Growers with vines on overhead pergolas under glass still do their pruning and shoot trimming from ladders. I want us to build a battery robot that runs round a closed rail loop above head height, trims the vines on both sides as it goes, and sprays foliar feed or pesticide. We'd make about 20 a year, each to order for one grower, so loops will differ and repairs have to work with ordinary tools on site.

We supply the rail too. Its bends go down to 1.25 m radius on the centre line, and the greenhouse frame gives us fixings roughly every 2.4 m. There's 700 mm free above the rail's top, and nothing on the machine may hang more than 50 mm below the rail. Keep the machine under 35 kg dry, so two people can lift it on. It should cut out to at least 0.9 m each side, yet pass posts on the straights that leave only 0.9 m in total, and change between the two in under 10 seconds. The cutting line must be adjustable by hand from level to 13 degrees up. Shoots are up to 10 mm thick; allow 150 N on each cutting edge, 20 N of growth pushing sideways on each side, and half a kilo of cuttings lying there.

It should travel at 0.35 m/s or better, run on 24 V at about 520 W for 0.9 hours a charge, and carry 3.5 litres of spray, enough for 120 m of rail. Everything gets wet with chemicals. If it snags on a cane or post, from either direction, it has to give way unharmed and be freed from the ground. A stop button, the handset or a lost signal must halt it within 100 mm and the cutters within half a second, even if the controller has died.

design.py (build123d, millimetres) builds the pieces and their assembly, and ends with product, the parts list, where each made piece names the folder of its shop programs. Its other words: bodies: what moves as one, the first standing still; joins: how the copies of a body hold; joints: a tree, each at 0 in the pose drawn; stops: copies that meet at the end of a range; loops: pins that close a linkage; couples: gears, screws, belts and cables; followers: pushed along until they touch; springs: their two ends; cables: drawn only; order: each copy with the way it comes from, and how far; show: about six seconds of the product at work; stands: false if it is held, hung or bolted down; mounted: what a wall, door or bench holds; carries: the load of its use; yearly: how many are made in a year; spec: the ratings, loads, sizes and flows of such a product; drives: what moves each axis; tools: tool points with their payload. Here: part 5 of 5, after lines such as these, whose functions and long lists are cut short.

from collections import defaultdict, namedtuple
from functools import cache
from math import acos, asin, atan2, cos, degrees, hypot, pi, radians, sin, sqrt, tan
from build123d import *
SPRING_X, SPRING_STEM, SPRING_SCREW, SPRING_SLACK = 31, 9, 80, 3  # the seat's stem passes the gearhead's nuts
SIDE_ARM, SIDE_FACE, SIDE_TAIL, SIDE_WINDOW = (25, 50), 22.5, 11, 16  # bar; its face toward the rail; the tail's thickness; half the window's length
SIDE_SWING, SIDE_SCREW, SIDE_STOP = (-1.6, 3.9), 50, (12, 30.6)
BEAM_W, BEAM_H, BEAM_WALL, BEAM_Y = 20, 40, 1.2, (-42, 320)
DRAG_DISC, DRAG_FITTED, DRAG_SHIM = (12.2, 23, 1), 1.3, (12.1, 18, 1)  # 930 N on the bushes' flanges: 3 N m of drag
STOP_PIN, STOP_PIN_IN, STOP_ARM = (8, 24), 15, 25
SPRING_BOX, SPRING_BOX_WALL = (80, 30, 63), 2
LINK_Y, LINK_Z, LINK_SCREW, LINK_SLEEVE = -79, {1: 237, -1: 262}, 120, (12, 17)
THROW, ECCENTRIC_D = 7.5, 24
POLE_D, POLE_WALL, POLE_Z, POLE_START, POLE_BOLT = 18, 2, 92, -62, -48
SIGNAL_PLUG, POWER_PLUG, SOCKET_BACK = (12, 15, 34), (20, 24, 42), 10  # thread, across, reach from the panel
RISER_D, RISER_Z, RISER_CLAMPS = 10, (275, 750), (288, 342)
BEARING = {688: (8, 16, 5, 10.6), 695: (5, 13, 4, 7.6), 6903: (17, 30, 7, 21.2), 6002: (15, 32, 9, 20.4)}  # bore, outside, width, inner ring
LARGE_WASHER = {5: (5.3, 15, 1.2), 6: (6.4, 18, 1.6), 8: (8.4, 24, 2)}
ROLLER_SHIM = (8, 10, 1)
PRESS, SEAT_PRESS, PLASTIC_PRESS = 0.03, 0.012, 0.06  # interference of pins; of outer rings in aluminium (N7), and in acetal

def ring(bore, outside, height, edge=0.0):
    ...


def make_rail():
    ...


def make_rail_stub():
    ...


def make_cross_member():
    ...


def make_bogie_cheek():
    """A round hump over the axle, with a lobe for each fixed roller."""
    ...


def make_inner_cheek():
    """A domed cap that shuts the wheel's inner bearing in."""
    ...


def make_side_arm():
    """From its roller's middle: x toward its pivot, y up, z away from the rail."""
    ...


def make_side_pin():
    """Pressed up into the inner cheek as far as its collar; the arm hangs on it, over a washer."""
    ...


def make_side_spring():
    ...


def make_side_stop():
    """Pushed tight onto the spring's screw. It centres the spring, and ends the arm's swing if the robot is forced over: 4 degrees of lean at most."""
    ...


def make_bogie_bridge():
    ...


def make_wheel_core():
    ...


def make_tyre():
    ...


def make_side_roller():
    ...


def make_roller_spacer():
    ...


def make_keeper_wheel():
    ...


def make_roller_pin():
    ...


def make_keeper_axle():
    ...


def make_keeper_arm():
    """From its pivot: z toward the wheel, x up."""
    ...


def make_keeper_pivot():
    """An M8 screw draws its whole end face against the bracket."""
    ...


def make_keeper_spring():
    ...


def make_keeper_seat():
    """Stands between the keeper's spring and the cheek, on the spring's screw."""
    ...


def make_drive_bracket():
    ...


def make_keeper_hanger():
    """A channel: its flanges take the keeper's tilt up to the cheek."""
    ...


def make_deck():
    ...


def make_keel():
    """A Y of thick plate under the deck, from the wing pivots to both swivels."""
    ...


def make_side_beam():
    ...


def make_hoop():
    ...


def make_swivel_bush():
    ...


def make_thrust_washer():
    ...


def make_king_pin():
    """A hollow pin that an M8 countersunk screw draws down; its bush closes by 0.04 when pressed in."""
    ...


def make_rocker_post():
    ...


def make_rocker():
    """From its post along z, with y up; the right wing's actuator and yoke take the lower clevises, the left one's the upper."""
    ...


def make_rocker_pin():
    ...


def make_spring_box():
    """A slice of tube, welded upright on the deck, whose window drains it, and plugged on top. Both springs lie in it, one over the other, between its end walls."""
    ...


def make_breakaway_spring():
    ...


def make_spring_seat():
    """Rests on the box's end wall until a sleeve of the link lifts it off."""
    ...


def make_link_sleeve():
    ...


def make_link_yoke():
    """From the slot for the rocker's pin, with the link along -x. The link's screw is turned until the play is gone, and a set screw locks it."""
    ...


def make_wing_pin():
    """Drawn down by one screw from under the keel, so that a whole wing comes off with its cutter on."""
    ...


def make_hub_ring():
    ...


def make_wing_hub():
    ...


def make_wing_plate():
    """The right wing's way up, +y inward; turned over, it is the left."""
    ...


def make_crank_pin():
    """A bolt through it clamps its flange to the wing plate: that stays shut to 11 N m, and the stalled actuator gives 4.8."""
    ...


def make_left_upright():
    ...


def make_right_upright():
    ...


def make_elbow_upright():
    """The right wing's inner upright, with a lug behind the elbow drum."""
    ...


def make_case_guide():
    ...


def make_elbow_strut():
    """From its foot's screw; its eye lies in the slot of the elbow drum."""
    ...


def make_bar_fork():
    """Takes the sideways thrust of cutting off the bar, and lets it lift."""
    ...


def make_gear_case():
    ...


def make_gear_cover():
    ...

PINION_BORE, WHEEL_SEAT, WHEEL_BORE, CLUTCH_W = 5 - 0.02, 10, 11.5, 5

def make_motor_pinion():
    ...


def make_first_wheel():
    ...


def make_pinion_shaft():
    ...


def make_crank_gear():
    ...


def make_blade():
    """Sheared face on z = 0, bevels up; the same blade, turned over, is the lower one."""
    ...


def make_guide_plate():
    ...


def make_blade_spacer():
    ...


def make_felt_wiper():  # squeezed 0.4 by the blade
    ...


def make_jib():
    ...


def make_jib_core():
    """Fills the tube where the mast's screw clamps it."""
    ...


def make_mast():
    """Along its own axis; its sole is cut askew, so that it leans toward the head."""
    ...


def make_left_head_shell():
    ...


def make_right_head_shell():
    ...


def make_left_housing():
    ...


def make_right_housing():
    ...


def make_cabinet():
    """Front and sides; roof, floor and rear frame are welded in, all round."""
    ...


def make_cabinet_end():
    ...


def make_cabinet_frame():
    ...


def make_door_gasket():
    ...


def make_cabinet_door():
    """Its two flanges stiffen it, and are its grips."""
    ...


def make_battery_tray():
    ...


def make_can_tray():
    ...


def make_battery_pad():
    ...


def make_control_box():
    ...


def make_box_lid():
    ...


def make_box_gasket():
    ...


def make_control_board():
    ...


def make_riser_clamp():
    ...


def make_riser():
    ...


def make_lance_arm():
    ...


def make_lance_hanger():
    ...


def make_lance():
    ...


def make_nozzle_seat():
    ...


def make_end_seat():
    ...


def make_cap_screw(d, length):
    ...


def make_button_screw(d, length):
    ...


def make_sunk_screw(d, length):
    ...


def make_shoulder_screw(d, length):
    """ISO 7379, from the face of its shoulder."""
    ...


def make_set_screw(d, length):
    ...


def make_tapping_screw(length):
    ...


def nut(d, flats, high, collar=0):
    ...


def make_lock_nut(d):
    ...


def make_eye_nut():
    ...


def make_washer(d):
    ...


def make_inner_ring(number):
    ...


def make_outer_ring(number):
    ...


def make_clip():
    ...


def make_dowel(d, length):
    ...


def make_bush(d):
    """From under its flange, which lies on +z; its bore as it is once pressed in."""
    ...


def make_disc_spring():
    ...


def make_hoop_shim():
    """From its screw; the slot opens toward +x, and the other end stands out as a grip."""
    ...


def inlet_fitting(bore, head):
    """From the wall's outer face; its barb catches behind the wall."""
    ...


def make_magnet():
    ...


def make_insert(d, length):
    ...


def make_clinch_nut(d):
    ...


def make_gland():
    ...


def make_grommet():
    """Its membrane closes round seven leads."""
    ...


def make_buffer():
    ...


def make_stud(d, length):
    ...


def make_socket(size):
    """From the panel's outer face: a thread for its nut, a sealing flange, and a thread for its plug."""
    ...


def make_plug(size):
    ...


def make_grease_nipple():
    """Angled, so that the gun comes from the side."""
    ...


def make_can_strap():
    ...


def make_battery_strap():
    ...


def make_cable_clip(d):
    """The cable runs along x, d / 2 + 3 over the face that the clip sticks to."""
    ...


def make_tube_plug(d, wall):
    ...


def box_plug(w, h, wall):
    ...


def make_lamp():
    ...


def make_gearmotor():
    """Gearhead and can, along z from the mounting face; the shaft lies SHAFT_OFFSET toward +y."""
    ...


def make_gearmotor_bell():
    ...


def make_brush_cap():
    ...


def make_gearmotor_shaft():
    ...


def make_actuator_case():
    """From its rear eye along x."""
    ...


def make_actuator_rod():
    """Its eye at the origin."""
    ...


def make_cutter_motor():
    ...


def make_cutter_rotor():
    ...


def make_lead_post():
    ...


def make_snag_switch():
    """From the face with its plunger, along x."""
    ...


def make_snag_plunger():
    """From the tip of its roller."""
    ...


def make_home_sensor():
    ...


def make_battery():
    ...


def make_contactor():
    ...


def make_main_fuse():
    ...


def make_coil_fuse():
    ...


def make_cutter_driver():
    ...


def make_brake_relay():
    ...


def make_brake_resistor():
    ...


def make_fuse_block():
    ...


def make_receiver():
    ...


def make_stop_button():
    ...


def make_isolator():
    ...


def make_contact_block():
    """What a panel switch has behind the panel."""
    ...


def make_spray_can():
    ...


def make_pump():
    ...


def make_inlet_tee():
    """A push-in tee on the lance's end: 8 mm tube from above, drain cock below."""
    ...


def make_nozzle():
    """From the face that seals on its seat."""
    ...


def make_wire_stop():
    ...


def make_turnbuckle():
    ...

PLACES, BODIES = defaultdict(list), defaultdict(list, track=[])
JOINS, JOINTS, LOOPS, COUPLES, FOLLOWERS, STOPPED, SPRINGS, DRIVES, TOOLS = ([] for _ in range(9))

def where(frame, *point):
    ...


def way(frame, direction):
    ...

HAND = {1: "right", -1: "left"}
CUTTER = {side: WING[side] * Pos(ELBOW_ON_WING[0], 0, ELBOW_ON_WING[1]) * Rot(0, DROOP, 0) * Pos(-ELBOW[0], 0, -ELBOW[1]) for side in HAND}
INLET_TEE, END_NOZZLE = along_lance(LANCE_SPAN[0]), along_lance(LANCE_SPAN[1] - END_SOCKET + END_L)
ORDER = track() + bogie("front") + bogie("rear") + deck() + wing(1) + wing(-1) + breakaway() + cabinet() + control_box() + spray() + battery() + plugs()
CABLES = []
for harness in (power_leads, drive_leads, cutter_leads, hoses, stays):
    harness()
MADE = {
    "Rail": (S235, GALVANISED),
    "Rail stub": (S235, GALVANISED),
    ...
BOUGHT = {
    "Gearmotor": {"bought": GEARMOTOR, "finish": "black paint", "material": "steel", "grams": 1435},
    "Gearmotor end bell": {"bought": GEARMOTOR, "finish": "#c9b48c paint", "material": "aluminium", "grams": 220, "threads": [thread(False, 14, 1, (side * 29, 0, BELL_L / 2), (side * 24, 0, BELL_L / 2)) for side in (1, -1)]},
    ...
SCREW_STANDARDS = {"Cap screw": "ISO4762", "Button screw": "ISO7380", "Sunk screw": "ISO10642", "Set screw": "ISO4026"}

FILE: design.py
BOUGHT |= {name: {"bought": f"{SCREW_STANDARDS[kind]} {size} A2"} for name in PLACES for kind, _, size in [name.rpartition(" ")] if kind in SCREW_STANDARDS}


def wings_at(fold):
    """Both wings, with the springs holding their rockers in the middle."""
    return {f"{hand} {name}": value for hand in HAND.values() for name, value in (("fold", fold), ("rocker", 0))}


def copies(name, piece):
    return [place * piece for place in PLACES[name]]


if __name__ == "__main__":
    assembly = Compound(children=[
        *copies("Rail", make_rail()),  # Rail
        *copies("Rail stub", make_rail_stub()),  # Rail stub
        *copies("Cross member", make_cross_member()),  # Cross member
        *copies("Bogie cheek", make_bogie_cheek()),  # Bogie cheek
        *copies("Inner cheek", make_inner_cheek()),  # Inner cheek
        *copies("Bogie bridge", make_bogie_bridge()),  # Bogie bridge
        *copies("Wheel core", make_wheel_core()),  # Wheel core
        *copies("Tyre", make_tyre()),  # Tyre
        *copies("Side roller", make_side_roller()),  # Side roller
        *copies("Roller spacer", make_roller_spacer()),  # Roller spacer
        *copies("Roller pin", make_roller_pin()),  # Roller pin
        *copies("Side arm", make_side_arm()),  # Side arm
        *copies("Side pin", make_side_pin()),  # Side pin
        *copies("Side spring", make_side_spring()),  # Side spring
        *copies("Side stop", make_side_stop()),  # Side stop
        *copies("Keeper arm", make_keeper_arm()),  # Keeper arm
        *copies("Keeper axle", make_keeper_axle()),  # Keeper axle
        *copies("Keeper pivot", make_keeper_pivot()),  # Keeper pivot
        *copies("Keeper wheel", make_keeper_wheel()),  # Keeper wheel
        *copies("Keeper spring", make_keeper_spring()),  # Keeper spring
        *copies("Keeper seat", make_keeper_seat()),  # Keeper seat
        *copies("Drive bracket", make_drive_bracket()),  # Drive bracket
        *copies("Keeper hanger", make_keeper_hanger()),  # Keeper hanger
        *copies("Deck", make_deck()),  # Deck
        *copies("Keel", make_keel()),  # Keel
        *copies("Side beam", make_side_beam()),  # Side beam
        *copies("Hoop", make_hoop()),  # Hoop
        *copies("Swivel bush", make_swivel_bush()),  # Swivel bush
        *copies("Thrust washer", make_thrust_washer()),  # Thrust washer
        *copies("King pin", make_king_pin()),  # King pin
        *copies("Rocker post", make_rocker_post()),  # Rocker post
        *copies("Rocker", make_rocker()),  # Rocker
        *copies("Rocker pin", make_rocker_pin()),  # Rocker pin
        *copies("Breakaway spring", make_breakaway_spring()),  # Breakaway spring
        *copies("Spring box", make_spring_box()),  # Spring box
        *copies("Spring seat", make_spring_seat()),  # Spring seat
        *copies("Link sleeve", make_link_sleeve()),  # Link sleeve
        *copies("Link yoke", make_link_yoke()),  # Link yoke
        *copies("Wing pin", make_wing_pin()),  # Wing pin
        *copies("Hub ring", make_hub_ring()),  # Hub ring
        *copies("Wing hub", make_wing_hub()),  # Wing hub
        *copies("Wing plate", make_wing_plate()),  # Wing plate
        *copies("Crank pin", make_crank_pin()),  # Crank pin
        *copies("Left upright", make_left_upright()),  # Left upright
        *copies("Right upright", make_right_upright()),  # Right upright
        *copies("Elbow upright", make_elbow_upright()),  # Elbow upright
        *copies("Case guide", make_case_guide()),  # Case guide
        *copies("Elbow strut", make_elbow_strut()),  # Elbow strut
        *copies("Bar fork", make_bar_fork()),  # Bar fork
        *copies("Gear case", make_gear_case()),  # Gear case
        *copies("Gear cover", make_gear_cover()),  # Gear cover
        *copies("Motor pinion", make_motor_pinion()),  # Motor pinion
        *copies("First wheel", make_first_wheel()),  # First wheel
        *copies("Pinion shaft", make_pinion_shaft()),  # Pinion shaft
        *copies("Crank gear", make_crank_gear()),  # Crank gear
        *copies("Blade", make_blade()),  # Blade
        *copies("Guide plate", make_guide_plate()),  # Guide plate
        *copies("Blade spacer", make_blade_spacer()),  # Blade spacer
        *copies("Felt wiper", make_felt_wiper()),  # Felt wiper
        *copies("Jib", make_jib()),  # Jib
        *copies("Jib core", make_jib_core()),  # Jib core
        *copies("Mast", make_mast()),  # Mast
        *copies("Left head shell", make_left_head_shell()),  # Left head shell
        *copies("Right head shell", make_right_head_shell()),  # Right head shell
        *copies("Left housing", make_left_housing()),  # Left housing
        *copies("Right housing", make_right_housing()),  # Right housing
        *copies("Cabinet", make_cabinet()),  # Cabinet
        *copies("Cabinet end", make_cabinet_end()),  # Cabinet end
        *copies("Cabinet frame", make_cabinet_frame()),  # Cabinet frame
        *copies("Cabinet door", make_cabinet_door()),  # Cabinet door
        *copies("Door gasket", make_door_gasket()),  # Door gasket
        *copies("Battery tray", make_battery_tray()),  # Battery tray
        *copies("Can tray", make_can_tray()),  # Can tray
        *copies("Battery pad", make_battery_pad()),  # Battery pad
        *copies("Control box", make_control_box()),  # Control box
        *copies("Box lid", make_box_lid()),  # Box lid
        *copies("Box gasket", make_box_gasket()),  # Box gasket
        *copies("Control board", make_control_board()),  # Control board
        *copies("Riser clamp", make_riser_clamp()),  # Riser clamp
        *copies("Riser", make_riser()),  # Riser
        *copies("Lance arm", make_lance_arm()),  # Lance arm
        *copies("Lance hanger", make_lance_hanger()),  # Lance hanger
        *copies("Lance", make_lance()),  # Lance
        *copies("Nozzle seat", make_nozzle_seat()),  # Nozzle seat
        *copies("End seat", make_end_seat()),  # End seat
        *copies("Gearmotor", make_gearmotor()),  # Gearmotor
        *copies("Gearmotor end bell", make_gearmotor_bell()),  # Gearmotor end bell
        *copies("Brush cap", make_brush_cap()),  # Brush cap
        *copies("Gearmotor shaft", make_gearmotor_shaft()),  # Gearmotor shaft
        *copies("Actuator", make_actuator_case()),  # Actuator
        *copies("Actuator rod", make_actuator_rod()),  # Actuator rod
        *copies("Cutter motor", make_cutter_motor()),  # Cutter motor
        *copies("Cutter rotor", make_cutter_rotor()),  # Cutter rotor
        *copies("Cutter driver", make_cutter_driver()),  # Cutter driver
        *copies("Brake relay", make_brake_relay()),  # Brake relay
        *copies("Brake resistor", make_brake_resistor()),  # Brake resistor
        *copies("Strain relief", inlet_fitting(4, 3)),  # Strain relief
        *copies("Blanking plug", inlet_fitting(0, 0.8)),  # Blanking plug
        *copies("Lead post", make_lead_post()),  # Lead post
        *copies("Tolerance ring", ring(WHEEL_SEAT, WHEEL_BORE + PRESS, CLUTCH_W)),  # Tolerance ring
        *copies("Grease nipple", make_grease_nipple()),  # Grease nipple
        *copies("Snag switch", make_snag_switch()),  # Snag switch
        *copies("Snag switch plunger", make_snag_plunger()),  # Snag switch plunger
        *copies("Home sensor", make_home_sensor()),  # Home sensor
        *copies("Home magnet", make_magnet()),  # Home magnet
        *copies("Battery", make_battery()),  # Battery
        *copies("Battery strap", make_battery_strap()),  # Battery strap
        *copies("Can strap", make_can_strap()),  # Can strap
        *copies("Contactor", make_contactor()),  # Contactor
        *copies("Main fuse", make_main_fuse()),  # Main fuse
        *copies("Coil fuse", make_coil_fuse()),  # Coil fuse
        *copies("Signal socket", make_socket(SIGNAL_PLUG)),  # Signal socket
        *copies("Signal plug", make_plug(SIGNAL_PLUG)),  # Signal plug
        *copies("Power socket", make_socket(POWER_PLUG)),  # Power socket
        *copies("Power plug", make_plug(POWER_PLUG)),  # Power plug
        *copies("Socket nut", nut(20, 24, 5)),  # Socket nut
        *copies("Fuse block", make_fuse_block()),  # Fuse block
        *copies("Receiver", make_receiver()),  # Receiver
        *copies("Stop button", make_stop_button()),  # Stop button
        *copies("Stop button contacts", make_contact_block()),  # Stop button contacts
        *copies("Isolator", make_isolator()),  # Isolator
        *copies("Isolator contacts", make_contact_block()),  # Isolator contacts
        *copies("Run lamp", make_lamp()),  # Run lamp
        *copies("Pump", make_pump()),  # Pump
        *copies("Spray can", make_spray_can()),  # Spray can
        *copies("Inlet tee", make_inlet_tee()),  # Inlet tee
        *copies("Nozzle", make_nozzle()),  # Nozzle
        *copies("Wire stop", make_wire_stop()),  # Wire stop
        *copies("Cable clip 4", make_cable_clip(4)),  # Cable clip 4
        *copies("Cable clip 6", make_cable_clip(6)),  # Cable clip 6
        *copies("Turnbuckle", make_turnbuckle()),  # Turnbuckle
        *copies("Rubber buffer", make_buffer()),  # Rubber buffer
        *copies("Jib plug", make_tube_plug(POLE_D, POLE_WALL)),  # Jib plug
        *copies("Riser plug", make_tube_plug(RISER_D, 1)),  # Riser plug
        *copies("Beam plug", box_plug(BEAM_W, BEAM_H, BEAM_WALL)),  # Beam plug
        *copies("Spring box plug", box_plug(*SPRING_BOX[:2], SPRING_BOX_WALL)),  # Spring box plug
        *copies("Grommet", make_grommet()),  # Grommet
        *copies("Gland", make_gland()),  # Gland
        *copies("Gland nut", nut(12, 17, 4.5)),  # Gland nut
        *copies("Eye nut", make_eye_nut()),  # Eye nut
        *copies("Clinch stud M4x10", make_stud(4, 10)),  # Clinch stud M4x10
        *copies("Large washer M5", ring(*LARGE_WASHER[5])),  # Large washer M5
        *copies("Large washer M6", ring(*LARGE_WASHER[6])),  # Large washer M6
        *copies("Large washer M8", ring(*LARGE_WASHER[8])),  # Large washer M8
        *copies("Roller shim", ring(*ROLLER_SHIM)),  # Roller shim
        *copies("Drag shim", ring(*DRAG_SHIM)),  # Drag shim
        *copies("Disc spring", make_disc_spring()),  # Disc spring
        *copies("Hoop shim", make_hoop_shim()),  # Hoop shim
        *copies("Side axle", make_dowel(BEARING[688][0], SIDE_ARM[1])),  # Side axle
        *copies("Bush 12", make_bush(12)),  # Bush 12
        *copies("Bush 14", make_bush(14)),  # Bush 14
        *copies("Sealing washer M5", make_washer(5)),  # Sealing washer M5
        *copies("Stop pin", make_dowel(*STOP_PIN)),  # Stop pin
        *copies("Clip", make_clip()),  # Clip
        *copies("Dowel 4x10", make_dowel(4, 10)),  # Dowel 4x10
        *copies("Hinge pin", make_dowel(3, 36)),  # Hinge pin
        *copies("Insert M3", make_insert(3, 5)),  # Insert M3
        *copies("Insert M4", make_insert(4, 6)),  # Insert M4
        *copies("Thin nut M12x1", nut(12, 18, 6)),  # Thin nut M12x1
        *copies("Lock nut M3", make_lock_nut(3)),  # Lock nut M3
        *copies("Lock nut M4", make_lock_nut(4)),  # Lock nut M4
        *copies("Lock nut M5", make_lock_nut(5)),  # Lock nut M5
        *copies("Lock nut M6", make_lock_nut(6)),  # Lock nut M6
        *copies("Clinch nut M4", make_clinch_nut(4)),  # Clinch nut M4
        *copies("Clinch nut M5", make_clinch_nut(5)),  # Clinch nut M5
        *copies("Washer M6", make_washer(6)),  # Washer M6
        *copies("Tapping screw 2.9x13", make_tapping_screw(13)),  # Tapping screw 2.9x13
        *copies("Tapping screw 2.9x16", make_tapping_screw(16)),  # Tapping screw 2.9x16
        *copies("Shoulder screw 8x30", make_shoulder_screw(8, 30)),  # Shoulder screw 8x30
        *copies("Shoulder screw 8x40", make_shoulder_screw(8, 40)),  # Shoulder screw 8x40
        *copies("Shoulder screw 8x50", make_shoulder_screw(8, SIDE_SCREW)),  # Shoulder screw 8x50
        *copies("Bearing 688 inner", make_inner_ring(688)),  # Bearing 688 inner
        *copies("Bearing 688 outer", make_outer_ring(688)),  # Bearing 688 outer
        *copies("Bearing 695 inner", make_inner_ring(695)),  # Bearing 695 inner
        *copies("Bearing 695 outer", make_outer_ring(695)),  # Bearing 695 outer
        *copies("Bearing 6002 inner", make_inner_ring(6002)),  # Bearing 6002 inner
        *copies("Bearing 6002 outer", make_outer_ring(6002)),  # Bearing 6002 outer
        *copies("Bearing 6903 inner", make_inner_ring(6903)),  # Bearing 6903 inner
        *copies("Bearing 6903 outer", make_outer_ring(6903)),  # Bearing 6903 outer
        *copies("Button screw M3x6", make_button_screw(3, 6)),  # Button screw M3x6
        *copies("Button screw M3x8", make_button_screw(3, 8)),  # Button screw M3x8
        *copies("Button screw M4x10", make_button_screw(4, 10)),  # Button screw M4x10
        *copies("Button screw M4x12", make_button_screw(4, 12)),  # Button screw M4x12
        *copies("Button screw M4x16", make_button_screw(4, 16)),  # Button screw M4x16
        *copies("Button screw M4x30", make_button_screw(4, 30)),  # Button screw M4x30
        *copies("Button screw M5x8", make_button_screw(5, 8)),  # Button screw M5x8
        *copies("Button screw M5x12", make_button_screw(5, 12)),  # Button screw M5x12
        *copies("Button screw M5x16", make_button_screw(5, 16)),  # Button screw M5x16
        *copies("Button screw M5x20", make_button_screw(5, 20)),  # Button screw M5x20
        *copies("Button screw M5x25", make_button_screw(5, 25)),  # Button screw M5x25
        *copies("Button screw M5x30", make_button_screw(5, 30)),  # Button screw M5x30
        *copies("Button screw M6x8", make_button_screw(6, 8)),  # Button screw M6x8
        *copies("Button screw M6x12", make_button_screw(6, 12)),  # Button screw M6x12
        *copies("Button screw M8x12", make_button_screw(8, 12)),  # Button screw M8x12
        *copies("Button screw M8x16", make_button_screw(8, 16)),  # Button screw M8x16
        *copies("Cap screw M3x10", make_cap_screw(3, 10)),  # Cap screw M3x10
        *copies("Cap screw M3x20", make_cap_screw(3, 20)),  # Cap screw M3x20
        *copies("Cap screw M4x12", make_cap_screw(4, 12)),  # Cap screw M4x12
        *copies("Cap screw M4x20", make_cap_screw(4, 20)),  # Cap screw M4x20
        *copies("Cap screw M4x50", make_cap_screw(4, 50)),  # Cap screw M4x50
        *copies("Cap screw M4x55", make_cap_screw(4, 55)),  # Cap screw M4x55
        *copies("Cap screw M5x16", make_cap_screw(5, 16)),  # Cap screw M5x16
        *copies("Cap screw M5x40", make_cap_screw(5, 40)),  # Cap screw M5x40
        *copies("Cap screw M6x16", make_cap_screw(6, 16)),  # Cap screw M6x16
        *copies("Cap screw M6x80", make_cap_screw(6, SPRING_SCREW)),  # Cap screw M6x80
        *copies("Cap screw M6x120", make_cap_screw(6, LINK_SCREW)),  # Cap screw M6x120
        *copies("Set screw M4x5", make_set_screw(4, 5)),  # Set screw M4x5
        *copies("Sunk screw M4x12", make_sunk_screw(4, 12)),  # Sunk screw M4x12
        *copies("Sunk screw M5x16", make_sunk_screw(5, 16)),  # Sunk screw M5x16
        *copies("Sunk screw M8x20", make_sunk_screw(8, 20)),  # Sunk screw M8x20
        *copies("Sunk screw M8x25", make_sunk_screw(8, 25)),  # Sunk screw M8x25
    ])

product = {
    "name": "Rail-riding grapevine pruning and shoot-trimming robot",
    "yearly": 20,
    "pieces": {name: {"folder": name.lower().replace(" ", "_"), "material": material, "finish": finish} for name, (material, finish) in MADE.items()} | BOUGHT,
    "bodies": dict(BODIES),
    "joins": JOINS,
    "joints": JOINTS,
    "stops": STOPPED,
    "loops": LOOPS,
    "couples": COUPLES,
    "followers": FOLLOWERS,
    "springs": SPRINGS,
    "drives": DRIVES,
    "tools": TOOLS,
    "cables": CABLES,
    "order": ORDER,
    "stands": False,
    "mounted": ["Cross member-1", "Cross member-2"],  # U-bolts, left out here, clamp them to the greenhouse's frame
    "show": [
        {"move": wings_at(67), "seconds": 1.8},
        {"move": {"drive wheel": 1500, "right crank": 2880, "left crank": 2880, **wings_at(67)}, "seconds": 3, "steady": True},
        {"move": wings_at(0), "seconds": 1.4},
    ],
    "carries": [{"on": ["Spray can-1"], "newtons": 35}],
    "spec": {
        "grams": 45500,
        "volts": 24, "watts": 520, "run_hours": 0.9,
        "work": [{"drive": f"{hand} crank", "by": "motor", "out": f"{hand} upper blade", "travel": 2 * THROW, "newtons": 300, "rated": 4000} for hand in HAND.values()],
        "loads": [{"on": tool["on"], "newtons": 20, "way": way(CUTTER[side], (0, side, 0)), "at": tool["at"]} for side, tool in zip(HAND, TOOLS)],  # shoots pressing on the bars
        "flows": [{"of": "water", "bar": 3, "in": where(INLET_TEE, 0, 9, -8), "out": where(END_NOZZLE, 0, 0, 0), "bore": 2}],
    },
}
